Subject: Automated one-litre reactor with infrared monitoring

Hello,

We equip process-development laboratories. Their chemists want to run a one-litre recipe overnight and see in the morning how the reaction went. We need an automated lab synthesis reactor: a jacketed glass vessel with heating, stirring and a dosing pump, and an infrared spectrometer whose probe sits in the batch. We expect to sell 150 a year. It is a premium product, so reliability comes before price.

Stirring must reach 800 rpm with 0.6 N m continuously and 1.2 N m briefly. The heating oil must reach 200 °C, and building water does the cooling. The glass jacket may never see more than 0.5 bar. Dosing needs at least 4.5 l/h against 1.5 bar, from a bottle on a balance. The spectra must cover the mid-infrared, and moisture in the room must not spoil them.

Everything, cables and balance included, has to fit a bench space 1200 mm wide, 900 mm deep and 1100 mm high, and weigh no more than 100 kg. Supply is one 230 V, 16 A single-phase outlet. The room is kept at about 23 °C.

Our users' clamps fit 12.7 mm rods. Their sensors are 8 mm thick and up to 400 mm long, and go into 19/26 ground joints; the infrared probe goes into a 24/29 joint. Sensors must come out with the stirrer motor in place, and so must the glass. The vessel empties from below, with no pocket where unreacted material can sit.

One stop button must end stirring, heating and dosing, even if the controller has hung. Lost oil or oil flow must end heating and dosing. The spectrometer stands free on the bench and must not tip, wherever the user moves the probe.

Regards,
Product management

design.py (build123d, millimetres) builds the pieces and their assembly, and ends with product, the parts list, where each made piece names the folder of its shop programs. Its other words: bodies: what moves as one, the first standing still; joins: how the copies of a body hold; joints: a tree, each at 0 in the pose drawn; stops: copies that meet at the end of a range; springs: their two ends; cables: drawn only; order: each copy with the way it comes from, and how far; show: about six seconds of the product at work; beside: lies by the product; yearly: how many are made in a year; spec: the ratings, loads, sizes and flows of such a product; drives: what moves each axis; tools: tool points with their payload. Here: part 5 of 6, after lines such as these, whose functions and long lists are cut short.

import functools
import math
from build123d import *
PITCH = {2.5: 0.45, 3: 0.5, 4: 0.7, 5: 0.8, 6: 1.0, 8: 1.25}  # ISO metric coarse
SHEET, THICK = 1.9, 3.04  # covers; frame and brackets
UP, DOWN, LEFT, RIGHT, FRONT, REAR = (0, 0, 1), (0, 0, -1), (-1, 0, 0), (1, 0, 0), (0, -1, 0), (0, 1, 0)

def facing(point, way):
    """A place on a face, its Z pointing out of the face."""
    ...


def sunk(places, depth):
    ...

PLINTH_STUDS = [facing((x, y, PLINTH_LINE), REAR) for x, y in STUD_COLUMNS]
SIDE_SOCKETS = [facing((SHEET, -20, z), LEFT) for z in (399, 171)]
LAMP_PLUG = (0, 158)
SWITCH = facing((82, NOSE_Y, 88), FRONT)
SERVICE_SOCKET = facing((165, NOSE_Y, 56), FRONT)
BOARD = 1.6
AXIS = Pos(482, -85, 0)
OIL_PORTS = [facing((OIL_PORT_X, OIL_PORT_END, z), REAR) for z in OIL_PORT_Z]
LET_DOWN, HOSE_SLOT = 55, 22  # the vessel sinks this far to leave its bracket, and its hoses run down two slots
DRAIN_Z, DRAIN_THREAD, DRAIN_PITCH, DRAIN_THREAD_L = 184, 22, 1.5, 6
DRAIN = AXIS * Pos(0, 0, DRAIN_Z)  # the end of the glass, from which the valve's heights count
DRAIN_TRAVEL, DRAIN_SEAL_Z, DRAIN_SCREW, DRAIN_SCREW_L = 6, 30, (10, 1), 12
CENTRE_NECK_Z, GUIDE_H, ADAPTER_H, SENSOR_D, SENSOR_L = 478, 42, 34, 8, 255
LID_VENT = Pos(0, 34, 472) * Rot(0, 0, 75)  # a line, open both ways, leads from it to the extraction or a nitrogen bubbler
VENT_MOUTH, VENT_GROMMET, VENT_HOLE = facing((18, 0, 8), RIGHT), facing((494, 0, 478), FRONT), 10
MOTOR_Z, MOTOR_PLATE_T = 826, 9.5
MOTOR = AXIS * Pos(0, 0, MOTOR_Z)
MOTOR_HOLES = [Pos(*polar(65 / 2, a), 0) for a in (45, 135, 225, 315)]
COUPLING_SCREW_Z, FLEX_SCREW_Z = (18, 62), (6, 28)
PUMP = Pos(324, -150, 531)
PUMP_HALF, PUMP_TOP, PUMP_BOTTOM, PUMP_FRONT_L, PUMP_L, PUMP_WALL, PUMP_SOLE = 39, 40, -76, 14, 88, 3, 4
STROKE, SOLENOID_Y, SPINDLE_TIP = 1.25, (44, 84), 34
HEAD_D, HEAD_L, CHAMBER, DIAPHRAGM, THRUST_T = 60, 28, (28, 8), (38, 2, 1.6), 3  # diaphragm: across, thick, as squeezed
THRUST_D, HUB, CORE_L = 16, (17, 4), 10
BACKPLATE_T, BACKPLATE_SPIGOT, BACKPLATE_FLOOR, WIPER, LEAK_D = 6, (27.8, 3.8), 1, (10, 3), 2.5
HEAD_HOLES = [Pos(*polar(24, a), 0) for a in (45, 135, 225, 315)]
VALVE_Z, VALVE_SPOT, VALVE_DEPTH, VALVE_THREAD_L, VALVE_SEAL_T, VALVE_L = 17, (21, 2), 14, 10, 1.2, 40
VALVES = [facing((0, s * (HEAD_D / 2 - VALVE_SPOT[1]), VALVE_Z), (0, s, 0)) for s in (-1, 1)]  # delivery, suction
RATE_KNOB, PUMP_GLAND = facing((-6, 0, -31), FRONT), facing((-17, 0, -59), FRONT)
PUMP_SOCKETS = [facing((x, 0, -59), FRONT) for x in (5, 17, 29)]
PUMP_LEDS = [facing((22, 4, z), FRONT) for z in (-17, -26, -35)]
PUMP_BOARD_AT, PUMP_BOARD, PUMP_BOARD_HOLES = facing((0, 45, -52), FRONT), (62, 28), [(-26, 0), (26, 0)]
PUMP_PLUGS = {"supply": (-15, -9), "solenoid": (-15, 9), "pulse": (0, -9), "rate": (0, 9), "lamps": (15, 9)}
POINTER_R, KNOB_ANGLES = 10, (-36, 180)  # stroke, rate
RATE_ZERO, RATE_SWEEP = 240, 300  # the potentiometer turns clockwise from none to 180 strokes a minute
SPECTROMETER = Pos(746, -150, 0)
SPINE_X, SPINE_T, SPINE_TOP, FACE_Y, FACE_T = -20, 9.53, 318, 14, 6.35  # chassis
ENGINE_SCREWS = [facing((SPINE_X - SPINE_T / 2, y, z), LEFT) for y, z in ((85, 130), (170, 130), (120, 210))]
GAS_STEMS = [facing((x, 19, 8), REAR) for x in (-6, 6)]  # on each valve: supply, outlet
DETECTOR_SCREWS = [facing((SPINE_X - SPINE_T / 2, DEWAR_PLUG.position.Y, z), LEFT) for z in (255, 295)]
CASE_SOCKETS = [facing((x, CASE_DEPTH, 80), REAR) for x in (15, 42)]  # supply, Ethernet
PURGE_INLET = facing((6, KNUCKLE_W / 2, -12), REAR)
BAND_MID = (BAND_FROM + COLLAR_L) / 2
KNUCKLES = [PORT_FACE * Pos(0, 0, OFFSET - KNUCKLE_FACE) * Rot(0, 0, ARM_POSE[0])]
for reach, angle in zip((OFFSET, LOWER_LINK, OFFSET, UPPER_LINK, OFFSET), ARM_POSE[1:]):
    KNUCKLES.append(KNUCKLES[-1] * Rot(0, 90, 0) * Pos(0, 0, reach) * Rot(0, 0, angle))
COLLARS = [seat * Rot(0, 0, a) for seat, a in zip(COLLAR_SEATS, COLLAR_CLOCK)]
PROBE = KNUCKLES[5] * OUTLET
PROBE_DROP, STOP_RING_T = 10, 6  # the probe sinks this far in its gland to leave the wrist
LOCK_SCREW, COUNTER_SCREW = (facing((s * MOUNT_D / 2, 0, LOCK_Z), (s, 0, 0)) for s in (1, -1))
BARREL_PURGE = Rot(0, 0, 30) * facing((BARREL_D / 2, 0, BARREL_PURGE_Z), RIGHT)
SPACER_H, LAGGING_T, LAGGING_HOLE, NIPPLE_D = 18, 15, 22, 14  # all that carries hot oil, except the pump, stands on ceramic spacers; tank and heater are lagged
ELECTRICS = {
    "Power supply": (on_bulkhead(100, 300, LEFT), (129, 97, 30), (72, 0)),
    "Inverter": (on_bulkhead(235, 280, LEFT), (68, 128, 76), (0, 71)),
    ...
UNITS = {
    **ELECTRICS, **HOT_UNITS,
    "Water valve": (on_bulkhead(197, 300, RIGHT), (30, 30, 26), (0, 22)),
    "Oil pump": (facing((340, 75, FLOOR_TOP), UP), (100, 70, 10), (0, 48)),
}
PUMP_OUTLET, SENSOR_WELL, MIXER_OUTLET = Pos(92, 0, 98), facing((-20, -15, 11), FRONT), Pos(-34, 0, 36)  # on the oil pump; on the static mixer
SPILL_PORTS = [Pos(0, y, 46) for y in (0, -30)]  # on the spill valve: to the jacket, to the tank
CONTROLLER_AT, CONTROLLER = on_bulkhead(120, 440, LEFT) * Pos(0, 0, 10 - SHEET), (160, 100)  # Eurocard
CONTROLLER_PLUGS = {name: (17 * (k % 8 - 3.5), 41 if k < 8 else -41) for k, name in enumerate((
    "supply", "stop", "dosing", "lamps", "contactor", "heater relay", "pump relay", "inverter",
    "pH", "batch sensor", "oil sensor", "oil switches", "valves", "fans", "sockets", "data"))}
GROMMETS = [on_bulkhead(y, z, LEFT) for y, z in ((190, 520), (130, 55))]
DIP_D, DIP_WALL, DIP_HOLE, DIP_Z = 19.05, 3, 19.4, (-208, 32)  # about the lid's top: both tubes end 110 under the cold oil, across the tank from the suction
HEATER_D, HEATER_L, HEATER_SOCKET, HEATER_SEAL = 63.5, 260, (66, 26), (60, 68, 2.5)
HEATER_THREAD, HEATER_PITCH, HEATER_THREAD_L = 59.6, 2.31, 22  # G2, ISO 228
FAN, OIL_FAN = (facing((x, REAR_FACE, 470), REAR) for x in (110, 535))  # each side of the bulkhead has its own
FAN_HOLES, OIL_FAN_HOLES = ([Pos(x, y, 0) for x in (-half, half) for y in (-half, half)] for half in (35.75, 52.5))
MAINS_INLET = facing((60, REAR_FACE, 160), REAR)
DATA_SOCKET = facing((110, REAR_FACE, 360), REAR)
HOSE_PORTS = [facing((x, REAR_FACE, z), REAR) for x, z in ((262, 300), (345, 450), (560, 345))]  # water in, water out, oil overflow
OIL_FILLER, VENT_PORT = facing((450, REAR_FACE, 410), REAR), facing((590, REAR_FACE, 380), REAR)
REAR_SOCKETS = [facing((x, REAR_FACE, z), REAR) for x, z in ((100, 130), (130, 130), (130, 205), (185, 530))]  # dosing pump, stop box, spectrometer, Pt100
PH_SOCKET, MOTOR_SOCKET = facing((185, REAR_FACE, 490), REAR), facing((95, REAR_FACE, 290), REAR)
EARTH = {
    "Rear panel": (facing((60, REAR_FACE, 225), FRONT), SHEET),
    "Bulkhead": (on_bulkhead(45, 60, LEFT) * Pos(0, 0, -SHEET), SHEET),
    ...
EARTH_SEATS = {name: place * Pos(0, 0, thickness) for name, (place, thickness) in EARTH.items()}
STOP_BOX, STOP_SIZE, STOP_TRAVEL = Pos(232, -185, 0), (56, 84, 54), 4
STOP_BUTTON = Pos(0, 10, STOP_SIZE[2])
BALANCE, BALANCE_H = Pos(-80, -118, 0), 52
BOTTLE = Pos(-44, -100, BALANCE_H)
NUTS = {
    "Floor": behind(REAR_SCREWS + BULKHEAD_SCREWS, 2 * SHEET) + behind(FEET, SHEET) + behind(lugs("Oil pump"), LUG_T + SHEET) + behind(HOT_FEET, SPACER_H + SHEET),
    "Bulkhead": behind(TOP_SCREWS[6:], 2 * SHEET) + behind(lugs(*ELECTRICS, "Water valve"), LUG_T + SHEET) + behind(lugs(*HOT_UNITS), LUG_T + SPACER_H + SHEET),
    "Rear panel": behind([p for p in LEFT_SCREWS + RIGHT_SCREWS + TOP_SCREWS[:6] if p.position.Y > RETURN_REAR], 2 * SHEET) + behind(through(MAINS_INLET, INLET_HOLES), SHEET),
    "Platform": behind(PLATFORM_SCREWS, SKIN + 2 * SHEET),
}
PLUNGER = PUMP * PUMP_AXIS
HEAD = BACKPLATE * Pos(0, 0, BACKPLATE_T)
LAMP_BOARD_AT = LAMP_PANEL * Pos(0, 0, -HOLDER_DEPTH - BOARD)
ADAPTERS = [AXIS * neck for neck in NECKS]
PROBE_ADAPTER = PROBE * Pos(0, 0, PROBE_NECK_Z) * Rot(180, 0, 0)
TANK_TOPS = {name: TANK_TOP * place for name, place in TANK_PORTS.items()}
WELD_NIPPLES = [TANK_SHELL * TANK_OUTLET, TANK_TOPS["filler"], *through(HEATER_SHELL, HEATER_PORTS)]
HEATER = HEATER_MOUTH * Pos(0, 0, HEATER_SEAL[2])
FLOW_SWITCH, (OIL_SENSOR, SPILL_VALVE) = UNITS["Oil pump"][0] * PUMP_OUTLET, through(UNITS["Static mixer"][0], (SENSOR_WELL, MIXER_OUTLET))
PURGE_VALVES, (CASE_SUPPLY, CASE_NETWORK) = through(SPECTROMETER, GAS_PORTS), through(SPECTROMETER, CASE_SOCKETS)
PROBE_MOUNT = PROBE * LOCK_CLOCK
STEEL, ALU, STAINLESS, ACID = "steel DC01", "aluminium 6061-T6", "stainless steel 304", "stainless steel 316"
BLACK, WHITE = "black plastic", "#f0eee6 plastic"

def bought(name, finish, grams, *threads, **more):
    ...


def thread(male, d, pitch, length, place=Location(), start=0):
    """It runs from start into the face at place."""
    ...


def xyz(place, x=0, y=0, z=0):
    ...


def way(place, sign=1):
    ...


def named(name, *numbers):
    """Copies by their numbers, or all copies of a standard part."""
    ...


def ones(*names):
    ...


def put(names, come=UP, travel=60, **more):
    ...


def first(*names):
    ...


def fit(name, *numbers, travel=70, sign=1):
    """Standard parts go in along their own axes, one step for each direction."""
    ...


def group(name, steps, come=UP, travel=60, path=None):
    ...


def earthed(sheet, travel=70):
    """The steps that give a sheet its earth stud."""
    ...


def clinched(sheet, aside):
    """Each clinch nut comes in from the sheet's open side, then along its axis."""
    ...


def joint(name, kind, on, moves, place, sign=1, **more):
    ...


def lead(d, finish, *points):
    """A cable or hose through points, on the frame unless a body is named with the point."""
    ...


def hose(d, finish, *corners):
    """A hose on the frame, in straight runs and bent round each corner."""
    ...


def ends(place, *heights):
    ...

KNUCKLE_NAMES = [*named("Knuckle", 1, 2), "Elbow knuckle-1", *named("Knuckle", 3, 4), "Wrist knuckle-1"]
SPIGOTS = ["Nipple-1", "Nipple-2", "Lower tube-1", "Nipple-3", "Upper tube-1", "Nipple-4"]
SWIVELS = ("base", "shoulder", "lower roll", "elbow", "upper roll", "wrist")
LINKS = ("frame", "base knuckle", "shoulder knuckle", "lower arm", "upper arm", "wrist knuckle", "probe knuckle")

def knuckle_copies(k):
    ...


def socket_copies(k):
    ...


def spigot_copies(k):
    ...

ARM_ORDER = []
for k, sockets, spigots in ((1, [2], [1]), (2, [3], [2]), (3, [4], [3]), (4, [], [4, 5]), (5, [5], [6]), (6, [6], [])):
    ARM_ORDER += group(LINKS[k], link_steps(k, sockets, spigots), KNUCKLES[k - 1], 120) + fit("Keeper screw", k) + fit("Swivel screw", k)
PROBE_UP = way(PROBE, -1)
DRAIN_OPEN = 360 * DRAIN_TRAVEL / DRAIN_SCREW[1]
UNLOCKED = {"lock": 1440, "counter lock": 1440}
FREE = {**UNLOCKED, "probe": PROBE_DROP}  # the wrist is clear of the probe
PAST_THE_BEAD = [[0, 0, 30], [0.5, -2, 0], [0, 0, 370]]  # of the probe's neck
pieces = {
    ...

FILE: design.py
    "Exhaust fan": bought("fan 120 x 25, 24 V 5 W, 150 m3/h", BLACK, 160, *(thread(False, 4, 0.7, 10, p) for p in sunk(OIL_FAN_HOLES, SHEET))),
    "Power supply": bought("power supply 230 V to 24 V 100 W", "aluminium", 340),
    "Inverter": bought("frequency inverter 230 V 0.2 kW 1.6 A, with safe torque off", "#30343a plastic", 600),
    "Heater relay": bought("solid-state relay 230 V 25 A on its heat sink", "aluminium", 330),
    "Pump relay": bought("solid-state relay 230 V 10 A for motor loads, input 24 V", BLACK, 60),
    "Contactor": bought("safety contactor 3-pole 230 V 16 A, coil 24 V", "#8b9094 plastic", 220),
    "Terminal strip": bought("terminal strip 8-way 230 V 24 A with earth bar and two fuse terminals", "#8b9094 plastic", 90),
    "Grommet": bought("grommet 34 x 28", "black rubber", 3, material="rubber"),
    "Slot grommet": bought("oblong grommet 22 x 77 with slit membrane", "#bfc3c5 rubber", 5, material="rubber FKM"),
    "Vent grommet": bought("grommet 10 x 6", "#bfc3c5 rubber", 0.5, material="silicone"),
    "Drain cover": bought("blind grommet 16", "#bfc3c5 rubber", 1.5, material="rubber FKM"),
    "Cooler": bought("brazed plate heat exchanger, 12 plates", "stainless steel", 950),
    "Mixing valve": bought("three-way proportional valve 24 V 8 W", "brass", 520),
    "Water valve": bought("solenoid valve 24 V 6 W", "brass", 260),
    "Static mixer": bought("mixing tee with static mixer", "stainless steel", 280, thread(False, 10, 1, 9, SENSOR_WELL), thread(True, NIPPLE_D, 1.5, 12, MIXER_OUTLET)),
    "Spill valve": bought("overflow valve with tee M14 x 1.5 for hot oil, opens at 0.3 bar, 10 l/min at 0.38 bar", "stainless steel", 230, thread(False, NIPPLE_D, 1.5, 10)),
    "Oil pump": bought("magnet-coupled gear pump with strainer and 1.5 bar relief valve, 230 V 120 W, 10 l/min", "#50565c paint", 3600, thread(True, NIPPLE_D, 1.5, 12, PUMP_OUTLET)),
    "Flow switch": bought("flow switch 24 V for hot oil, closes at 4 l/min", "brass", 160, thread(False, NIPPLE_D, 1.5, 10)),
    "Tank vent": bought("hose fitting M10 x 1", "stainless steel", 12, thread(True, 10, 1, 8)),
    "Level switch": bought("level switch 24 V", "stainless steel", 70, thread(True, 10, 1, 8)),
    "Oil sensor": bought("Pt100 sensor, four-wire, screw-in", "stainless steel", 18, thread(True, 10, 1, 8)),
    "Oil filler": bought("bulkhead filler elbow M20 x 1.5 with cap", "stainless steel", 150, thread(True, 20, 1.5, 14)),
    "Oil drain": bought("weld-in drain valve, metal-seated, opened by its hose nozzle", "stainless steel", 18, material=STAINLESS),
    "Sight glass": bought("weld-in sight glass 18", "stainless steel", 40, material=STAINLESS),
    "Heater": bought("screw-in oil heater G2 230 V 2000 W, baffled, long plug and unheated ends, with thermostat and thermal cut-out", "stainless steel", 1700, thread(True, HEATER_THREAD, HEATER_PITCH, HEATER_THREAD_L)),
    "Heater socket": bought("weld socket G2, half length", "stainless steel", 150, thread(False, HEATER_THREAD, HEATER_PITCH, HEATER_SOCKET[1], Pos(0, 0, HEATER_SOCKET[1])), material=STAINLESS),
    "Heater seal": bought("copper sealing ring 60 x 68 x 2.5", "copper", 18),
    "Weld nipple": bought("weld nipple 14 x 9", "stainless steel", 28, material=STAINLESS),
    "Spacer": bought("steatite bush 10 x 4.5 x 18", WHITE, 3, material="ceramic"),
    "Tank lagging": bought("glass-fibre needle felt 15 x 450, foil-faced, 550 C", "aluminium", 220, material="felt"),
    "Lid lagging": bought("glass-fibre needle felt disc 157 x 15, foil-faced, 550 C", "aluminium", 35, material="felt"),
    "Floor lagging": bought("glass-fibre needle felt disc 127 x 15, foil-faced, 550 C", "aluminium", 25, material="felt"),
    "Heater lagging": bought("glass wool half shell 64 x 15, foil-faced, 450 C", "aluminium", 50, material="felt"),
    "Hose port": bought("bulkhead hose fitting M10 x 1, a stem at each end", "brass", 17, thread(True, 10, 1, 9)),
    "Vent union": bought("bulkhead union M10 x 1 for tube 6 x 4, PVDF", WHITE, 4, thread(True, 10, 1, 9)),
    "Purge valve": bought("needle valve on a stud M10 x 1, for tube 6 x 4", "brass", 45, thread(True, 10, 1, 9)),
    "Motor stator": bought("three-phase motor IEC 56 B14 230 V 90 W with tachometer and keyway", "#d5d8d8 paint", 3000, *(thread(False, 5, 0.8, 10, p * Rot(180, 0, 0)) for p in MOTOR_HOLES)),
    "Motor rotor": bought("three-phase motor IEC 56 B14 230 V 90 W with tachometer and keyway", "steel", 900),
    "Dog screw": bought("set screw ISO 4028 M4 x 6, dog point", "stainless steel", 0.4, thread(True, 4, PITCH[4], 4)),
    "Flexible coupling": bought("one-piece slit coupling 8 x 8, 2 N m, 100 N of pull", "aluminium", 22, *(thread(False, 4, 0.7, 5.5, facing((9.5, 0, z), RIGHT)) for z in FLEX_SCREW_Z)),
    "Thumb screw": bought("fluted thumb screw M4 x 8", BLACK, 4, thread(True, 4, 0.7, 8)),
    "Jack nut": bought("fluted nut M6, 28", BLACK, 12, thread(False, 6, 1, 13, Pos(0, 0, 13))),
    "Clamp knob": bought("fluted nut M6, 19", BLACK, 7, thread(False, 6, 1, 13, Pos(0, 0, 13))),
    "Vessel": bought("jacketed reaction vessel 1 l, borosilicate", "clear", 900, thread(True, DRAIN_THREAD, DRAIN_PITCH, DRAIN_THREAD_L, facing((0, 0, DRAIN_Z), DOWN)),
                     *(thread(True, 16, 1, 10, port) for port in OIL_PORTS), material="glass"),
    "Lid": bought("five-neck flat flange lid with vent nipple, borosilicate", "clear", 300, material="glass"),
    "Oil coupling": bought("self-sealing hose coupling M16 x 1, PEEK, fluted, with its FKM seals", "#a89878 plastic", 8, thread(False, 16, 1, 10)),
    "Drain bolt": bought("shoulder screw ISO 7379 5 x 30, M4", "stainless steel", 7, thread(True, 4, PITCH[4], 8, Pos(0, 0, 8))),
    "Shaft seal": bought("rotary shaft seal 8 x 14 x 4, FKM with a PTFE lip", "black rubber", 1, material="rubber FKM"),
    "Vent elbow": bought("push-on elbow, PTFE, for a nipple of 8 and tube 6 x 4", WHITE, 6),
    "Joint clip": bought("spring clip for ground joint 24/29", "stainless steel", 4, flexible=True),
    "Pt100": bought("Pt100 sensor, four-wire, 8 mm", "stainless steel", 110),
    "pH electrode": bought("pH electrode 8 mm", "chrome", 70),
    "Injection lance": bought("injection valve, opens at 0.5 bar, with PTFE lance", WHITE, 20),
    "Solenoid": bought("push solenoid 24 V 20 W, 120 N", "zinc steel", 430, *(thread(False, 4, 0.7, 7, p) for p in sunk(HEAD_HOLES, SOLENOID_Y[0] - SOLENOID_Y[1]))),
    "Armature": bought("push solenoid 24 V 20 W, 120 N", "steel", 45, thread(False, 4, 0.7, 11, Pos(0, 0, PUMP_L + BACKPLATE_T - THRUST_T))),
    "Diaphragm": bought("moulded dosing diaphragm 38, PTFE-faced, with fabric ply and M4 core", "white rubber", 2.5, material="rubber EPDM"),
    "Diaphragm core": bought("moulded dosing diaphragm 38, PTFE-faced, with fabric ply and M4 core", "white rubber", 5, thread(True, 4, PITCH[4], CORE_L), material="stainless steel 316"),
    "Rod wiper": bought("rod wiper 6 x 10 x 3", "black rubber", 0.3, material="rubber FKM"),
    "Suction valve": bought("ceramic ball suction valve, from hose 6 x 4 to M10 x 1", BLACK, 18, thread(True, 10, 1, VALVE_THREAD_L)),
    "Delivery valve": bought("ceramic ball delivery valve, from M10 x 1 to hose 6 x 4", BLACK, 18, thread(True, 10, 1, VALVE_THREAD_L)),
    "Potentiometer": bought("potentiometer 10k linear, 300 degrees, flatted shaft", "zinc steel", 7, thread(True, 7, 0.75, 7, Pos(0, 0, 3))),
    "Potentiometer nut": bought("thin nut M7 x 0.75", "zinc steel", 1, thread(False, 7, 0.75, 2, Pos(0, 0, 2))),
    "Potentiometer shaft": bought("potentiometer 10k linear, 300 degrees, flatted shaft", "aluminium", 2),
    "Interferometer": bought("interferometer module with infrared source, digitiser and Ethernet, 24 V 40 W", "black paint", 2400, *(thread(False, 5, 0.8, 9, p) for p in sunk(ENGINE_SCREWS, SPINE_T))),
    "Detector": bought("MCT infrared detector in its Dewar", "gold", 750, *(thread(False, 5, 0.8, 9, p) for p in sunk(DETECTOR_SCREWS, SPINE_T))),
    "Dewar plug": bought("Dewar plug with lever", BLACK, 8),
    "Purge fitting": bought("push-in fitting M5 for tube 6", WHITE, 3, thread(True, 5, 0.8, 4)),
    "Purge elbow": bought("push-in elbow M5 for tube 6", WHITE, 4, thread(True, 5, 0.8, 4)),
    "Mirror": bought("elliptical gold mirror 44 x 31 x 3", "gold", 8, material="glass"),
    "Adjuster": bought("knurled screw M3 x 10", "brass", 6, thread(True, 3, 0.5, 10)),
    "Mirror spring": bought("crest-to-crest wave spring 6 x 4, free length 3, 12 N at 2", "stainless steel", 0.1),
    "Lock screw": bought("tommy screw M4 with cone point", "stainless steel", 4, thread(True, 4, 0.7, 8, start=-4)),
    "Counter screw": bought("set screw ISO 4027 M4 x 10, cone point", "stainless steel", 0.7, thread(True, 4, 0.7, 8)),
    "Probe lens": bought("zinc selenide lens 25", "#d9a520 plastic", 7, material="glass"),
    "Light pipe": bought("gold-lined light pipe 12.6 x 9", "gold", 57),
    "Focusing crystal": bought("zinc selenide focusing cone 12.6 x 11", "#d9a520 plastic", 4, material="glass"),
    "Crystal spring": bought("crest-to-crest wave spring 12 x 9.2, free length 3.2, 30 N at 2", "stainless steel", 0.3),
    "Diamond": bought("diamond window 7 x 1", "clear", 0.2, material="glass"),
    "Stop box": bought("emergency stop button in its box, 2 NC 24 V", "#9a9d99 plastic", 150),
    "Stop button": bought("emergency stop button in its box, 2 NC 24 V", "#cf1f2b plastic", 15),
    "Balance": bought("laboratory balance 3 kg, 12 V", "#c9cbc2 plastic", 1900),
    "Bottle": bought("reagent bottle 500 ml with foot valve", "#e4e5dc plastic", 60),
    "Batch": bought("reaction mixture", "#c9c2a8 plastic", 90, prop=True),
}

order = [
    first("Floor"), *clinched("Floor", [0, 0, 60]), put(named("Rubber foot", 1, 2, 3, 4), DOWN),
    *group("front", [
        first("Front frame"), *fit("Bracket nut"), *earthed("Front frame", 100),
        *group("top trim", [first("Top trim"), *fit("Trim stud", 6, 7, 8, 9, sign=-1)], FRONT), *fit("Trim nut", 6, 7, 8, 9),
        *group("plinth trim", [first("Plinth trim"), *fit("Trim stud", 1, 2, 3, 4, 5, sign=-1)], FRONT),
        *group("control panel", [first("Control panel"), *earthed("Control panel"), *fit("Lamp stud", sign=-1), put("Lamp holder", REAR), put(named("Green lens", *range(1, 8)) + named("Red lens", 1, 2), FRONT), put("Lamp board", REAR), *fit("Lamp nut"),
                                 put(ones("Main switch", "Switch handle"), FRONT, 70), put("Switch nut", REAR, 70)], FRONT, 80),
        *group("reactor panel", [first("Reactor panel"), *earthed("Reactor panel"), put([*ones("Blank plug", "Vent grommet"), *named("Slot grommet", 1, 2)], FRONT)], FRONT), *fit("Panel screw"), put("Small socket-1", FRONT), put("Ring nut-1", REAR, 100),
        put(named("Side socket", 1, 2), LEFT), {"put": named("Socket nut", 1, 2), "path": [[20, 0, 0], [0, 120, 0]]},
        put(named("Standoff", 1, 2, 3, 4, 5, 8) + named("Short standoff", 1, 2), FRONT), put("Post beam", REAR), *fit("Standoff screw", 1, 2, 3, 4, 5, 8), *fit("Beam screw"),
    ], FRONT, 120),
    *fit("Trim nut", 1, 2, 3, 4, 5, travel=200), put(named("Standoff", 6, 7), FRONT), *fit("Standoff screw", 6, 7, travel=200),
    *group("platform", [first("Platform"), *clinched("Platform", [0, 0, -60])], FRONT), *fit("Platform screw", travel=200),
    *group("bulkhead", [first("Bulkhead"), *clinched("Bulkhead", [60, 0, 0]), put(named("Board post"), RIGHT), *earthed("Bulkhead"),
                        put("Controller board", LEFT), *fit("Board screw"), put(named("Grommet", 1, 2), LEFT),
                        put(ones(*ELECTRICS), LEFT), put([*named("Spacer", *range(9, 15)), "Water valve-1"], RIGHT), put(ones("Cooler", "Mixing valve"), RIGHT, 100),
                        *group("mixer", [first("Static mixer"), put("Oil sensor", DOWN, 40)], RIGHT, 100), *fit("Unit screw", travel=110), *fit("Spacer screw", *range(9, 15), travel=110), put("Spill valve", RIGHT)], UP, 600),
    {"put": named("Floor screw", 1, 2), "path": [[0, 0, 30], [0, 300, 0]]}, {"put": ["Oil pump-1"], "path": [[0, 0, 30], [0, 300, 0]]}, *fit("Floor screw", 3, 4, travel=600), put("Flow switch", UP, 600),
    put(named("Spacer", *range(1, 9)), UP, 600),
    # drains and nipples are welded all round into the bare shells, before floor, foot and lid close them
    *group("tank", [first("Tank shell"), put(ones("Oil drain", "Sight glass"), REAR), put("Weld nipple-1", WELD_NIPPLES[0]), put("Tank floor", DOWN),
                    *group("tank lid", [first("Tank lid"), put("Weld nipple-2"), put(named("Dip tube", 1, 2), DOWN)], UP, 240), put(ones("Tank vent", "Level switch"), UP, 260),
                    {"put": ones("Tank lagging"), "in_place": "wound"}, put("Lid lagging"), put("Floor lagging", DOWN)], UP, 600),
    *group("heater", [first("Heater shell"), put("Oil drain-2", REAR), put(named("Weld nipple", 3, 4), FRONT), put("Heater foot", DOWN), put("Heater socket"),
                      put("Heater lagging", RIGHT), put("Heater lagging-2", LEFT), put("Heater seal"), put("Heater", UP, 300)], UP, 600),
    *fit("Spacer screw", *range(1, 9), travel=600),
    put("Vessel bracket", FRONT), *fit("Bracket screw", travel=180), put("Guard ring", DOWN), *fit("Guard screw"),
    *fit("Clamp stud", travel=400), *fit("Stud nut"), put(named("Jack nut", 1, 2), UP, 400),
    *group("vessel", [first("Vessel"), put(named("Oil coupling", 1, 2), REAR), *fit("Flange seal"),
                      *group("drain", [first("Drain stem"), *fit("Drain seal"), put(ones("Drain spring", "Drain bonnet"), DOWN), put("Drain nut", DOWN), put("Drain knob", DOWN), put("Drain bolt", DOWN)], DOWN, 70)],
           path=[[0, 0, -LET_DOWN], [0, -200, 0]]),
    *group("rear collar", [{"put": ["Half collar-2"]}, put("Collar pad-2")], path=[[0, 15, 0], [0, 0, 60], [0, -200, 0]]), *group("front collar", [first("Half collar"), put("Collar pad")], FRONT, 120),
    put(named("Thumb screw", 1, 2, 3, 4), UP, 400),
    put("Batch", UP, 400),  # a liquid, poured in through a neck
    *group("stirrer", [first("Stirrer shaft"), put("Anchor", DOWN)], UP, 400), put("Lid", UP, 400), {"put": ones("Cushion"), "path": PAST_THE_BEAD}, {"put": ones("Clamp ring"), "path": PAST_THE_BEAD}, put(named("Clamp knob", 1, 2), UP, 400),
    put("Stirrer guide", UP, 150), put("Shaft seal", UP, 120), put("Guide cap", UP, 120), put("Shaft clip", FRONT), put("Vent elbow"),
    *[put(f"{name}-{k}", adapter, 120) for k, adapter in enumerate(ADAPTERS, 1) for name in ("Port adapter", "Sensor seal")],
    *group("rear", [first("Rear panel"), *clinched("Rear panel", [0, -100, 0]), *earthed("Rear panel", 100), put(ones("Fan", "Exhaust fan"), FRONT),
                    put([*ones("Mains inlet", "Data socket", "pH socket", "Motor socket", "Oil filler", "Vent union"), *named("Hose port", 1, 2, 3), *named("Rear socket", 1, 2, 3, 4), *named("Drain cover", 1, 2)], REAR, 80),
                    *fit("Rear screw", *range(4, 14)), *fit("Large nut"), *fit("Socket nut", *range(3, 9)), *fit("Port nut", 1, 2, 3, 4)], REAR, 120),
    *fit("Rear screw", 1, 2, 3), *group("top", [first("Top"), *earthed("Top")]), *fit("Top screw"), put(named("Sleeve", 1, 2)), {"put": named("Post foot screw"), "path": [[0, 0, -50], [0, 60, 0], [200, 0, 0]]},
    *group("left cover", [first("Left cover"), *earthed("Left cover")], LEFT), *group("right cover", [first("Right cover"), *earthed("Right cover")], RIGHT), *fit("Side screw"),
    *group("probe", [
        first("Probe tube"), put("Light pipe", PROBE_UP, 360), put("Crystal spring", PROBE), *group("tip", [first("Probe tip"), put("Diamond", PROBE_UP), put("Focusing crystal", PROBE_UP)], PROBE),
        *group("barrel", [first("Barrel"), put("Ferrule", PROBE_UP, 200)], PROBE_UP), *group("probe head", [first("Probe head"), put("Probe lens", PROBE_UP)], PROBE_UP), put("Purge fitting", PROBE * BARREL_PURGE),
        put("Stop ring", PROBE, 300), *fit("Ring set screw"), put("Gland nut", PROBE, 300), put("Gland seal", PROBE, 300), put("Probe adapter", PROBE, 300),
    ], PROBE_UP, 320),
    put("Joint clip", FRONT), put("Flexible coupling"), put("Drive rod"), put("Coupling"), put(named("Post", 1, 2)),
    *group("motor", [first("Motor plate"), put("Back bar", REAR), *fit("Bar screw"), put(named("Sleeve", 3, 4), DOWN), put(named("Post washer", 1, 2)), *fit("Post head screw"), put(ones("Motor stator", "Motor rotor")), *fit("Motor screw")]),
    *fit("Sleeve set screw"), put("Dog screw", RIGHT, 160), *fit("Shaft set screw", travel=160),
    *[put(sensor, adapter, SENSOR_L + 5) for sensor, adapter in zip(("Pt100", "pH electrode", "Injection lance"), ADAPTERS)],
    put("Shield", FRONT, 180), {"put": named("Thumb screw", 5, 6), "path": [[-12, 0, 0], [0, -200, 0]]}, put(named("Thumb screw", 7, 8), RIGHT),
    put("Shelf clamp", FRONT), put([*named("Long rod", 1, 2), "Short rod-1"], UP, 500), *fit("Shelf set screw", travel=60), *fit("Rod set screw", travel=140),
    *group("pump", [
        first("Pump shelf"), put("Shelf arm", DOWN), *fit("Shelf top screw"), put("Pump housing"), *fit("Pump foot screw"),
        {"put": named("Pump foot nut", 1, 3), "path": [[0, 0, 8], [0, -40, 0]]}, {"put": named("Pump foot nut", 2, 4), "path": [[0, 0, 8], [0, 60, 0]]},
        put("Pump board", FRONT), *fit("Pump board screw"),
        *group("solenoid", [first("Armature"), put("Return spring", REAR), put("Solenoid", REAR)], FRONT, 80),
        *group("backplate", [first("Backplate"), put("Rod wiper", FRONT)], REAR), put("Thrust piece", REAR), put(ones("Diaphragm", "Diaphragm core"), REAR), put("Pump head", REAR), put("Head plate", REAR), *fit("Head screw"),
        *fit("Valve seal"), put("Delivery valve"), put("Suction valve", DOWN),
        *group("pump front", [first("Pump front"), *group("spindle", [first("Stroke spindle"), *fit("Spindle seal", sign=-1)], REAR, 100), put(ones("Potentiometer", "Potentiometer shaft"), REAR, 100), put(named("Pump lamp"), REAR, 100),
                              put([*ones("Stroke dial", "Rate dial", "Pump gland"), *named("Small socket", 2, 3, 4)], FRONT), put([*named("Ring nut", 2, 3, 4), "Pump gland nut-1"], REAR),
                              put("Potentiometer nut", FRONT), put(named("Knob", 1, 2), FRONT), *fit("Knob set screw", travel=9)], FRONT, 100),
        *fit("Pump case screw", travel=110),
    ], FRONT, 130), *fit("Shelf screw"),
    *group("spectrometer", [
        first("Spine"), *group("face", [first("Face plate"), put("Port flange", FRONT), *fit("Face screw", 4, 5, 6), put("Collar-1", FRONT), *fit("Port set screw")], FRONT), *fit("Face dowel"), *fit("Face screw", 1, 2, 3),
        put("Pedestal", DOWN), put("Foot", DOWN), *fit("Spine bolt"), put(named("Case foot"), DOWN), put("Nose", FRONT, 100), put("Door", FRONT, 100), *fit("Case screw", travel=260),
        *group("engine", [first("Interferometer"), *fit("Snout seal")], REAR, 260), put("Detector", REAR, 260), *fit("Engine dowel", travel=110), *fit("Face screw", *range(7, 12), travel=110),
        *group("case back", [first("Case back"), put(["Rear socket-5", "Network socket-1", *named("Purge valve", 1, 2)], REAR), *fit("Socket nut", 9, 10, travel=200), *fit("Port nut", 5, 6, travel=200)], REAR, 200), *fit("Back screw"),
        put("Hood", UP, 100), *fit("Hood screw", travel=90), put("Dewar plug"), *ARM_ORDER,
    ], PROBE_UP, 200),
    *[{"put": ones(name), "path": [way(PROBE_MOUNT * place, 12), [0, -250, 0]]} for name, place in (("Lock screw", LOCK_SCREW), ("Counter screw", COUNTER_SCREW))],
    put(ones("Stop box", "Stop button"), FRONT), put("Balance", FRONT), put("Bottle"),
]


def plug(name):
    """Out of one of the controller board's plugs."""
    return ends(CONTROLLER_AT * Pos(*CONTROLLER_PLUGS[name], BOARD), 0, 28)


def terminal(name, x, y, rise=0, run=22):
    """Into a terminal on the face of a unit."""
    place, size, _ = UNITS[name]
    return ends(place * Pos(x, y, size[2] + rise), run, 0)

def across(k, y, z):
    """Through a grommet of the bulkhead, from the electronics to the oil side."""
    return ends(GROMMETS[k] * Pos(y, z, 0), 20, -22)


def round_the_left(k):
    """Over the bench, under the cabinet's left edge, and up into the plug at one of its rear sockets."""
    x, edge = REAR_SOCKETS[k].position.X, 6 + 8 * k
    return (150, -48 + 8 * k, 3), (45, -46 + 8 * k, 3), (edge, -15, 3), (edge, 280, 3), (35, 335 - 8 * k, 3), (x - 20, 372, 15), (x, 380, 85), *ends(REAR_SOCKETS[k], 52, 26)


def inside(socket, depth=12):
    """Into the back of a panel socket."""
    return ends(socket, -depth - 25, -depth)


def pump_plug(name, pin=0):
    return ends(PUMP * PUMP_BOARD_AT * Pos(*PUMP_PLUGS[name], BOARD) * Pos(pin, 0, 0), 0, 14)


def purge_loop(k, edge, x, low):
    """Over the hood's rear edge, down at x to this height, and up into a purge valve."""
    stem = PURGE_VALVES[k] * GAS_STEMS[1]
    u, y = stem.position.X, stem.position.Y
    turn = [(u + (x - u) * share, y + 10 + 55 * share, low + rise) for share, rise in ((1, 45), (0.85, 13), (0.5, 0), (0.15, 13), (0, 45))]
    return (edge, y - 14, 388), (edge, y + 22, 360), ((edge + x) / 2, y + 52, 250), *turn, *ends(stem, 50, 0)


RUBBER, SIGNAL, HOSE, TUBE = "black rubber", "grey rubber", "#3a3a3a rubber", "#f1f0e6 plastic"
HOSE_BEND = 3  # a hose's radius, in diameters
EARTH_CORE = "#9db52a rubber"
EARTH_WAYS = {  # from the earth bar, with slack for taking a cover off
    "Rear panel": [(110, 150, 205)], "Bulkhead": [(178, 60, 85)], "Front frame": [(168, 25, 128)], "Control panel": [(145, 30, 135)], "Top": [(100, 90, 200), (80, 100, 420)], "Left cover": [(110, 100, 50), (55, 125, 70)],
    "Reactor panel": [(180, 110, 70), *across(1, -3, -7), (272, 80, 108)], "Right cover": [(178, 120, 62), *across(1, 3, -8), (280, 110, 115), (340, 45, 130), (480, 35, 130), (560, 65, 135)],
}
CORES = ((-1, "red rubber"), (1, RUBBER))
SLEEVE_MOUTH, PURGE_ELBOW = (510, 60, 614), KNUCKLES[5] * PURGE_INLET * Rot(0, 0, 35)
cables = [
    # mains
    lead(8, RUBBER, *ends(MAINS_INLET, -55, -85), (70, 90, 100), *ends(SWITCH * Pos(-5, 0, 0), -85, -55)),
    lead(8, RUBBER, *ends(SWITCH * Pos(5, 0, 0), -55, -80), (130, 48, 105), *terminal("Terminal strip", -35, 8, run=30)),
    lead(3.5, EARTH_CORE, *ends(MAINS_INLET * Pos(8, 18, 0), -55, -75), *ends(EARTH_SEATS["Rear panel"] * Pos(3, 0, 0), 45, 1)),
    *[lead(2.5, EARTH_CORE, *terminal("Terminal strip", 5 * k - 20, 0)[::-1], *EARTH_WAYS[sheet], *ends(seat * Pos(-3, 0, 0), 25, 1)) for k, (sheet, seat) in enumerate(EARTH_SEATS.items())],
    lead(6, RUBBER, *terminal("Terminal strip", -25, -8)[::-1], (165, 68, 240), *terminal("Power supply", -24, -42, 8)),
    *[lead(d, RUBBER, *terminal("Terminal strip", 15 + 10 * k, -8, run=45 - 5 * k)[::-1], (126 + 9 * k, 132 + 4 * k, 146 - 4 * k), *terminal("Contactor", 9 * k - 13.5, -22, run=30 - 4 * k)) for k, d in enumerate((5, 5, 6))],
    lead(5, RUBBER, *terminal("Contactor", -13.5, 22, run=40)[::-1], (105, 165, 135), (108, 190, 260), *terminal("Inverter", -18, -57, 6)),
    lead(5, RUBBER, *terminal("Contactor", -4.5, 22, run=50)[::-1], (98, 155, 150), (135, 142, 198), *terminal("Pump relay", 14, 7)),
    lead(6, RUBBER, *terminal("Contactor", 4.5, 22)[::-1], *terminal("Heater relay", -10, 20)),
    lead(7, RUBBER, *terminal("Heater relay", 10, 20, run=28)[::-1], (135, 190, 65), *across(1, 6, 0), (280, 150, 110), (292, 150, 290), (335, 160, 350), *ends(HEATER * facing((0, -34, 34), FRONT), 22, 0)),
    lead(5, RUBBER, *terminal("Pump relay", -14, 7)[::-1], (160, 90, 170), (158, 65, 110), (178, 105, 62), *across(1, -6, -3), (262, 92, 57), (272, 78, 59), xyz(UNITS["Oil pump"][0], -52, 0, 48)),
    lead(7, RUBBER, *terminal("Inverter", 18, -57, 6)[::-1], (100, 240, 315), *inside(MOTOR_SOCKET, 15)),
    lead(13, RUBBER, *ends(MOTOR_SOCKET, 50, 80), (150, 430, 235), (400, 420, 190), (720, 375, 300), (880, 290, 330), (902, 175, 368), (860, 130, 413), (808, 115, 456), (721, 95, 517), (652, 80, 564), (592, 70, 594), SLEEVE_MOUTH),
    lead(6, RUBBER, SLEEVE_MOUTH, (498, 68, 650), (498, 70, 830), (492, 40, 885), xyz(AXIS, 0, 78, MOTOR_Z + 65)),
    # 24 V and signals
    lead(5, "red rubber", *terminal("Power supply", -4, -42, 8)[::-1], *plug("supply")[::-1]),
    lead(5, SIGNAL, *plug("lamps"), (140, 60, 330), (95, 10, 200), *ends(LAMP_BOARD_AT * Pos(*LAMP_PLUG, 0), -30, 0)),
    lead(4, SIGNAL, *plug("contactor"), (168, 172, 330), *terminal("Contactor", 13.5, -22)),
    lead(4, SIGNAL, *plug("heater relay"), (170, 185, 330), (140, 196, 200), *terminal("Heater relay", 0, -20)),
    lead(4, SIGNAL, *plug("pump relay"), (170, 160, 330), *terminal("Pump relay", 14, -7)),
    lead(4, SIGNAL, *plug("inverter"), (135, 205, 375), *terminal("Inverter", 0, -57, 6)),
    lead(4, SIGNAL, *plug("fans"), xyz(FAN, 30, 0, -60), xyz(FAN, 39, 0, -SHEET - 25)),
    lead(4, SIGNAL, *plug("fans"), *across(0, 6, -6), (300, 200, 545), (400, 215, 545), *ends(OIL_FAN * Pos(-56, -40, -SHEET - 25), -25, 0)),
    lead(4, SIGNAL, *plug("data"), (150, 215, 440), *inside(DATA_SOCKET)),
    *[lead(4, SIGNAL, *plug("sockets"), (110, 15, z), *ends(socket, -40, -12)) for socket, z in zip(SIDE_SOCKETS, (440, 300))],
    lead(4, SIGNAL, *plug("sockets"), (140, 20, 300), *ends(SERVICE_SOCKET, -50, -12)),
    lead(4, SIGNAL, *plug("valves"), *across(0, -7, 5), (300, 150, 470), (355, 100, 300), (355, 90, 225), *terminal("Mixing valve", 0, 0, 44, 16)),
    lead(4, SIGNAL, *plug("valves"), *across(0, 0, 9), (280, 190, 470), (305, 195, 335), *terminal("Water valve", 0, 0, 33, 14)),
    lead(4, SIGNAL, *plug("oil switches"), *across(0, 7, 4), (330, 195, 480), (440, 160, 420), *ends(TANK_TOPS["level switch"], 60, 24)),
    lead(4, SIGNAL, *plug("oil switches"), *across(0, -2, -7), (330, 170, 490), (430, 118, 340), (460, 106, 195), (484, 84, 148), *ends(FLOW_SWITCH * facing((24, 0, 22), RIGHT), 14, 0)),
    lead(4, SIGNAL, *plug("oil sensor"), *across(0, -8, -2), (262, 150, 470), (257, 100, 455), *ends(OIL_SENSOR, 42, 24)),
    lead(4, SIGNAL, *plug("batch sensor"), (170, 160, 520), *inside(REAR_SOCKETS[3])),
    lead(3, SIGNAL, *plug("pH"), (165, 160, 495), *inside(PH_SOCKET)),
    lead(3, SIGNAL, *plug("inverter"), (110, 200, 360), (88, 235, 310), *inside(MOTOR_SOCKET * Pos(-6, 0, 0), 15)),
    lead(3, RUBBER, SLEEVE_MOUTH, (503, 68, 650), (503, 70, 830), (497, 40, 895), xyz(AXIS, 5, 78, MOTOR_Z + 78)),
    lead(4.5, "#2c2e30 rubber", xyz(ADAPTERS[0], z=ADAPTER_H + 160), (429, -118, 712), (409, -112, 723), (380, -100, 726), (336, -80, 711), (303, -50, 680), (298, -25, 651), (322, 0, 628), (367, 20, 625), (442, 45, 628), (470, 60, 622),
         (488, 76, 603), (499, 92, 580), (494, 130, 574), (440, 210, 574), (330, 285, 574), (230, 350, 555), *ends(REAR_SOCKETS[3], 48, 26)),
    lead(9, RUBBER, *ends(ADAPTERS[0], ADAPTER_H + 108, ADAPTER_H + 160)),
    lead(2.5, SIGNAL, *ends(ADAPTERS[1], ADAPTER_H + 142, ADAPTER_H + 152), (452, -30, 682), (466, 20, 640), (484, 60, 620), (498, 80, 598), (508, 98, 577), (503, 135, 573), (450, 218, 573), (345, 295, 573), (240, 362, 530), *ends(PH_SOCKET, 48, 26)),
    lead(5, RUBBER, xyz(STOP_BOX, 0, STOP_SIZE[1] / 2, 12), (232, -115, 3), (228, -80, 3), (205, -48, 3), *round_the_left(1)),
    lead(5.5, RUBBER, *pump_plug("supply"), *ends(PUMP * PUMP_GLAND, -24, -10, 22, 30), (298, -193, 440), (282, -190, 324), (283, -170, 216), (290, -140, 143), (287, -110, 77), (277, -88, 30), (258, -68, 9),
         (215, -60, 8), *round_the_left(0)),
    *[lead(5, SIGNAL, *plug(name), (150 - 10 * k, 110, 370), (85 - 8 * k, 190, 230), *inside(REAR_SOCKETS[k])) for k, name in enumerate(("dosing", "stop"))],
    lead(5, "#d9743a rubber", *ends(PUMP * PUMP_SOCKETS[1], 4, 18), (334, -180, 450), (325, -182, 409), (304, -178, 313), (289, -150, 193), (275, -125, 121), (264, -105, 60), (235, -95, 12), (190, -92, 3.5), (150, -90, 3), (20, -75, 3),
         (-5, -52, 3), (-6, -26, 4), (-22, -15, 22), (-52, -18, 150), (-53, -20, 254), (-50, -20, 323), (-42, -20, 378), xyz(SIDE_SOCKETS[0], z=26)),
    lead(4, SIGNAL, *ends(SIDE_SOCKETS[1], 26, 36), (-45, -8, 120), (-60, -5, 40), xyz(BALANCE, 15, 90, 20)),
    *[lead(1.2, colour, *pump_plug("pulse", x), xyz(PUMP * socket, x, 0, -12)) for socket in PUMP_SOCKETS for x, colour in CORES],
    *[lead(1.2, SIGNAL, *pump_plug("rate", x), *ends(PUMP * RATE_KNOB * Pos(2.5 * x, -10.5, -PUMP_SOLE - 5), -7, 0)) for x in (-2, 0, 2)],
    *[lead(1, colour, *pump_plug("lamps", 2 * k - 3 if x < 0 else 3), xyz(PUMP * led, 1.25 * x, 0, -5)) for k, led in enumerate(PUMP_LEDS) for x, colour in CORES],
    *[lead(1.5, colour, *pump_plug("solenoid", x), xyz(PUMP, 2 * x - 15, 36, -28), xyz(PUMP, 2 * x - 12, 52, 1.5 * x - 17)) for x, colour in CORES],
    lead(5, RUBBER, *terminal("Power supply", 16, -42, 8)[::-1], (128, 150, 250), *inside(REAR_SOCKETS[2])),
    lead(6, RUBBER, *ends(REAR_SOCKETS[2], 26, 55), (170, 400, 120), (240, 410, 20), (275, 408, 3), (305, 405, 3), (600, 360, 3), (715, 275, 3), (735, 250, 4), (748, 225, 14), (758, 190, 55), *ends(CASE_SUPPLY, 55, 26)),
    *[lead(5, colour, *inside(SPECTROMETER * socket)[::-1], xyz(SPECTROMETER, socket.position.X, 195, 100), xyz(SPECTROMETER, socket.position.X, 180, 115)) for socket, colour in zip(CASE_SOCKETS, (RUBBER, SIGNAL))],
    lead(3, SIGNAL, xyz(SPECTROMETER, 40, 195, 200), xyz(SPECTROMETER, 30, 208, 215), xyz(SPECTROMETER, 20, 208, 236)),
    # reagent
    lead(5.5, "#b3372a rubber", *ends(BOTTLE, 6, 170, 200, 212), (-30, -100, 284), (0, -100, 309), (52, -98, 331), (130, -95, 348), (206, -90, 368), (270, -75, 404), (309, -48, 436), xyz(HEAD * VALVES[1], z=VALVE_L)),
    lead(4, "clear", xyz(HEAD * VALVES[0], z=VALVE_L), (322, -41, 654), (334, -44, 701), (372, -57, 744), (421, -58, 766), (475, -56, 755), (510, -54, 700), *ends(ADAPTERS[2], ADAPTER_H + 60, ADAPTER_H + 18)),
    # the lid's vent line falls all the way, so that what condenses in it runs out
    lead(6, TUBE, *ends(AXIS * LID_VENT * VENT_MOUTH, 0, 10), *ends(VENT_GROMMET, 6, -12), (520, 70, 462), (570, 150, 425), (590, 225, 388), *inside(VENT_PORT, 19)),
    # oil, in corrugated stainless hoses with foam sleeves: tank > pump > flow switch > heater > mixing valve > bypass or cooler > static mixer > spill valve > jacket > dip tube
    hose(12, HOSE, *ends(WELD_NIPPLES[0], 32, 65), (526, 46, 61), *ends(UNITS["Oil pump"][0] * facing((132, 0, 48), RIGHT), 18, 0)),
    hose(12, HOSE, *ends(FLOW_SWITCH, 62, 103), (362, 126, 213), *ends(WELD_NIPPLES[2], 74, 32)),
    hose(12, HOSE, *ends(WELD_NIPPLES[3], 32, 60), *ends(UNITS["Mixing valve"][0] * facing((0, 34, 18), REAR), 42, 0)),
    hose(12, HOSE, *ends(UNITS["Mixing valve"][0] * facing((-34, 0, 18), LEFT), 0, 39), (290, 17, 290), (323, 114, 440), *terminal("Static mixer", 14, 0, 14, 41)),
    hose(12, HOSE, *ends(UNITS["Mixing valve"][0] * facing((34, 0, 18), RIGHT), 0, 41), (270, 165, 330), (341, 150, 391), *terminal("Cooler", -20, -64, 18, 41)),
    hose(12, HOSE, *terminal("Cooler", -20, 64, 18, 41)[::-1], *terminal("Static mixer", 34, 0, 14, 59)),
    # the jacket's two hoses lie in loops: they run down their slots with the vessel and follow it 120 forward, where the couplings are parted
    lead(14, HOSE, *ends(SPILL_VALVE * SPILL_PORTS[0], 0, 30), (450, 58, 530), (545, 40, 510), (592, 36, 435), (599, 50, 335), (594, 74, 280), (570, 88, 255), (540, 86, 247), (517, 66, 246), *ends(AXIS * OIL_PORTS[1], 48, 10)),
    lead(14, HOSE, *ends(AXIS * OIL_PORTS[0], 10, 45), (504, 70, 358), (490, 92, 405), (482, 108, 470), (481, 138, 514), (484, 182, 520), (486, 218, 492), (487, 231, 445), *ends(TANK_TOPS["return"], 85, DIP_Z[1])),
    # with the jacket's outlet shut, the spill line takes the pump's whole flow and holds the glass under 0.5 bar
    lead(16, HOSE, *ends(SPILL_VALVE * SPILL_PORTS[1], 0, 30), (412, 88, 487), (462, 142, 466), (508, 190, 444), (525, 218, 410), *ends(TANK_TOPS["spill"], 65, DIP_Z[1])),
    lead(14, HOSE, *ends(OIL_FILLER, -30, -40), (456, 224, 404), (465, 200, 380), *ends(TANK_TOPS["filler"], 45, 32)),
    hose(9, HOSE, *ends(TANK_TOPS["overflow"], 21, 50), (556, 221, 354), *ends(HOSE_PORTS[2], -33, -23)),
    # cooling water
    hose(9, "blue rubber", *ends(HOSE_PORTS[0], -23, -38), *ends(UNITS["Water valve"][0] * facing((29, 0, 13), RIGHT), 15, 0)),
    hose(9, "blue rubber", *ends(UNITS["Water valve"][0] * facing((-29, 0, 13), LEFT), 0, 30), (262, 138, 410), (342, 175, 440), *terminal("Cooler", 20, -64, 18, 42)),
    hose(9, "blue rubber", *terminal("Cooler", 20, 64, 18, 34)[::-1], (345, 241, 500), *ends(HOSE_PORTS[1], -55, -23)),
    # nitrogen: one purge valve > wrist > down the arm and out through the interferometer; the other > probe > its bleed hole.
    # Both tubes lie loose over the hood and hang in a loop behind it, on which the arm draws as it swings away
    lead(6, TUBE, ("probe knuckle", xyz(PURGE_ELBOW, 22, 0, 7.5)), ("probe knuckle", (521, -212, 790)), ("upper arm", (547, -235, 757)), ("upper arm", (587, -243, 732)), ("upper arm", (614, -226, 695)),
         ("upper arm", (620, -240, 624)), (655, -225, 547), (712, -90, 470), (726, -60, 428), (726, -35, 403), (718, 10, 399), (709, 55, 394), *purge_loop(0, 712, 728, 25)),
    lead(6, TUBE, ("probe", xyz(PROBE * BARREL_PURGE, z=13)), (550, -132, 622), (590, -128, 615), (645, -120, 594), (713, -100, 526), (757, -68, 450), (756, -48, 415), (765, -20, 401), (776, 15, 399), (787, 52, 394), *purge_loop(1, 796, 804, 130)),
]

product = {
    "name": "Automated lab synthesis reactor with infrared mirror arm",
    "yearly": 150,
    "pieces": pieces,
    "bodies": {
        "frame": ["Floor-1"],  # with the spectrometer, which stands loose on the bench
        "stirrer": [*ones("Motor rotor", "Coupling", "Drive rod", "Dog screw", "Flexible coupling", "Stirrer shaft", "Shaft clip", "Anchor"), *named("Shaft set screw")],
        "plunger": ones("Armature", "Thrust piece", "Diaphragm core"),
        "stroke knob": ones("Stroke spindle", "Spindle seal", "Knob", "Knob set screw"),
        "rate knob": ["Potentiometer shaft-1", "Knob-2", "Knob set screw-2"],
        "drain stem": ones("Drain stem", "Drain seal", "Drain knob", "Drain spring", "Drain bolt"),  # the stem follows its knob within DRAIN_FLOAT
        "switch handle": ["Switch handle-1"],
        "stop button": ["Stop button-1"],
        "probe": ones("Probe head", "Probe lens", "Barrel", "Purge fitting", "Ferrule", "Probe tube", "Light pipe", "Probe tip", "Crystal spring", "Focusing crystal", "Diamond", "Stop ring", "Ring set screw"),
        "base knuckle": knuckle_copies(1) + spigot_copies(1) + socket_copies(2),
        "shoulder knuckle": knuckle_copies(2) + spigot_copies(2) + socket_copies(3),
        "lower arm": knuckle_copies(3) + spigot_copies(3) + socket_copies(4) + ones("Port plug"),
        "upper arm": knuckle_copies(4) + spigot_copies(4) + spigot_copies(5),
        "wrist knuckle": knuckle_copies(5) + socket_copies(5) + spigot_copies(6),
        "probe knuckle": knuckle_copies(6) + socket_copies(6) + ones("Probe mount", "Purge elbow"),
        "lock screw": ["Lock screw-1"],
        "counter screw": ["Counter screw-1"],
    },
    "joins": [
        *[[stud, "Plinth trim-1" if k < len(PLINTH_STUDS) else "Top trim-1", "press"] for k, stud in enumerate(named("Trim stud"))],
        *[[stud, "Control panel-1", "press"] for stud in named("Lamp stud")],
        *[[post, "Bulkhead-1", "press"] for post in named("Board post")],
        *[[stud, f"{sheet}-1", "press"] for stud, sheet in zip(named("Earth stud"), EARTH)],
        *[[nut, f"{sheet}-1", "press"] for sheet in NUTS for nut in named(f"{sheet} nut")],
        *[[nut, "Front frame-1", "press"] for nut in named("Bracket nut")],
        *[[lens, "Lamp holder-1", "glue"] for lens in named("Green lens", *range(1, 8)) + named("Red lens", 1, 2)],
        *[[foot, "Foot-1", "glue"] for foot in named("Case foot")],
        *[[copy, "Pump front-1", "glue"] for copy in named("Pump lamp") + ones("Stroke dial", "Rate dial")],
        *[[*ones(a, b), "weld"] for a, b in (("Tank floor", "Tank shell"), ("Tank lid", "Tank shell"), ("Heater foot", "Heater shell"), ("Heater socket", "Heater shell"), ("Sight glass", "Tank shell"), ("Anchor", "Stirrer shaft"))],  # TIG
        *[[f"Weld nipple-{k}", f"{host}-1", "weld"] for k, host in enumerate(("Tank shell", "Tank lid", "Heater shell", "Heater shell"), 1)],
        *[[tube, "Tank lid-1", "weld"] for tube in named("Dip tube", 1, 2)],
        *[[f"Oil drain-{k}", f"{host}-1", "weld"] for k, host in enumerate(("Tank shell", "Heater shell"), 1)],
        *[[dowel, "Spine-1", "press"] for dowel in named("Face dowel") + named("Engine dowel")],
        *[[f"Collar pad-{k}", f"Half collar-{k}", "glue"] for k in (1, 2)],
        ["Blank plug-1", "Reactor panel-1", "press"], ["Vent elbow-1", "Lid-1", "press"], ["Joint clip-1", "Lid-1", "clamp"],
        *[[*ones(mat, wall), "glue"] for mat, wall in (("Tank lagging", "Tank shell"), ("Lid lagging", "Tank lid"), ("Floor lagging", "Tank floor"))],
        *[[half, "Heater shell-1", "glue"] for half in named("Heater lagging", 1, 2)],  # foil tape with a silicone adhesive for 260 C
        ["Probe tip-1", "Probe tube-1", "weld"],  # by laser, which spares the crystals
        ["Diamond-1", "Probe tip-1", "glue"],  # a gold seal, which bears the batch and its heat
        *[[copy, "Lid-1", "press"] for copy in named("Port adapter", 1, 2, 3) + ones("Stirrer guide", "Probe adapter")],  # self-holding tapers
        *[[copy, f"Sensor seal-{k}", "press"] for k, sensor in enumerate(ones("Pt100", "pH electrode", "Injection lance"), 1) for copy in (sensor, f"Port adapter-{k}")],  # the O-ring's friction
        ["Dewar plug-1", "Detector-1", "rests"],
        ["Bottle-1", "Balance-1", "rests"],
        *[[*ones(a, b), "glue"] for a, b in (("Probe tube", "Ferrule"), ("Ferrule", "Barrel"), ("Light pipe", "Probe tube"), ("Probe lens", "Probe head"), ("Collar", "Port flange"), ("Probe mount", "Wrist knuckle"))],
        *[[f"Mirror-{k}", f"Mirror carrier-{k}", "glue"] for k in range(1, 7)],
        *[[f"Collar-{n}", KNUCKLE_NAMES[k - 1], "glue"] for n, k in ((2, 1), (3, 2), (4, 3), (5, 5), (6, 6))],  # retaining compound, beside the set screws
        *[[SPIGOTS[n - 1], KNUCKLE_NAMES[k - 1], "glue"] for n, k in ((1, 1), (2, 2), (3, 3), (4, 4), (5, 4), (6, 5))],
        # the screws of motor, knobs, diaphragm core and keepers are also set with thread locker, which is no join here
        # those of the couplings are not: for cleaning, sensors, probe and drive rod come out, and the lid lifts off with the stirrer hanging by its clip
    ],
    "joints": [
        joint("stirrer", "hinge", "frame", "stirrer", MOTOR),
        joint("plunger", "slide", "frame", "plunger", PLUNGER * Pos(0, 0, SOLENOID_Y[1]), range=[0, STROKE]),
        joint("stroke", "screw", "frame", "stroke knob", PLUNGER, pitch=PITCH[8], range=[0, 360], after={"plunger": STROKE}, holds_by=ones("Spindle seal", "Pump front")),
        joint("rate", "hinge", "frame", "rate knob", PUMP * RATE_KNOB, range=[RATE_ZERO - RATE_SWEEP - KNOB_ANGLES[1], RATE_ZERO - KNOB_ANGLES[1]], holds_by=ones("Potentiometer", "Potentiometer shaft")),
        joint("drain", "screw", "frame", "drain stem", DRAIN, -1, pitch=DRAIN_SCREW[1], range=[0, DRAIN_OPEN]),
        joint("main switch", "hinge", "frame", "switch handle", SWITCH, range=[0, 90], holds_by=ones("Main switch", "Switch handle")),
        joint("stop", "slide", "frame", "stop button", STOP_BOX * STOP_BUTTON, -1, range=[0, STOP_TRAVEL], holds_by=ones("Stop box", "Stop button")),
        joint("probe", "slide", "frame", "probe", PROBE_ADAPTER, -1, range=[0, PROBE_DROP], after=UNLOCKED, holds_by=ones("Gland seal", "Probe tube")),  # it also turns, and draws right out
        # every swivel turns all round; the three ranges end where the arm meets spectrometer, reactor or bench
        *[joint(name, "hinge", LINKS[k], LINKS[k + 1], COLLARS[k] * Pos(0, 0, BAND_MID), 1 if k < 4 else -1, holds_by=[f"Collar-{k + 1}", SPIGOTS[k]], after={**FREE, **clear}, **({"range": span} if span else {}))
          for k, (name, span, clear) in enumerate(zip(SWIVELS, ([-118, 76], [-84, 23], None, [-227, 20], None, None),
                                                      ({"shoulder": -20}, {"elbow": -40}, {"shoulder": -20, "elbow": -45}, {"shoulder": -19}, {"elbow": -40}, {"elbow": -40})))],
        joint("lock", "screw", "probe knuckle", "lock screw", PROBE_MOUNT * LOCK_SCREW, pitch=PITCH[4], range=[0, 4900], comes_out=True),
        joint("counter lock", "screw", "probe knuckle", "counter screw", PROBE_MOUNT * COUNTER_SCREW, pitch=PITCH[4], range=[0, 4900], comes_out=True),
    ],
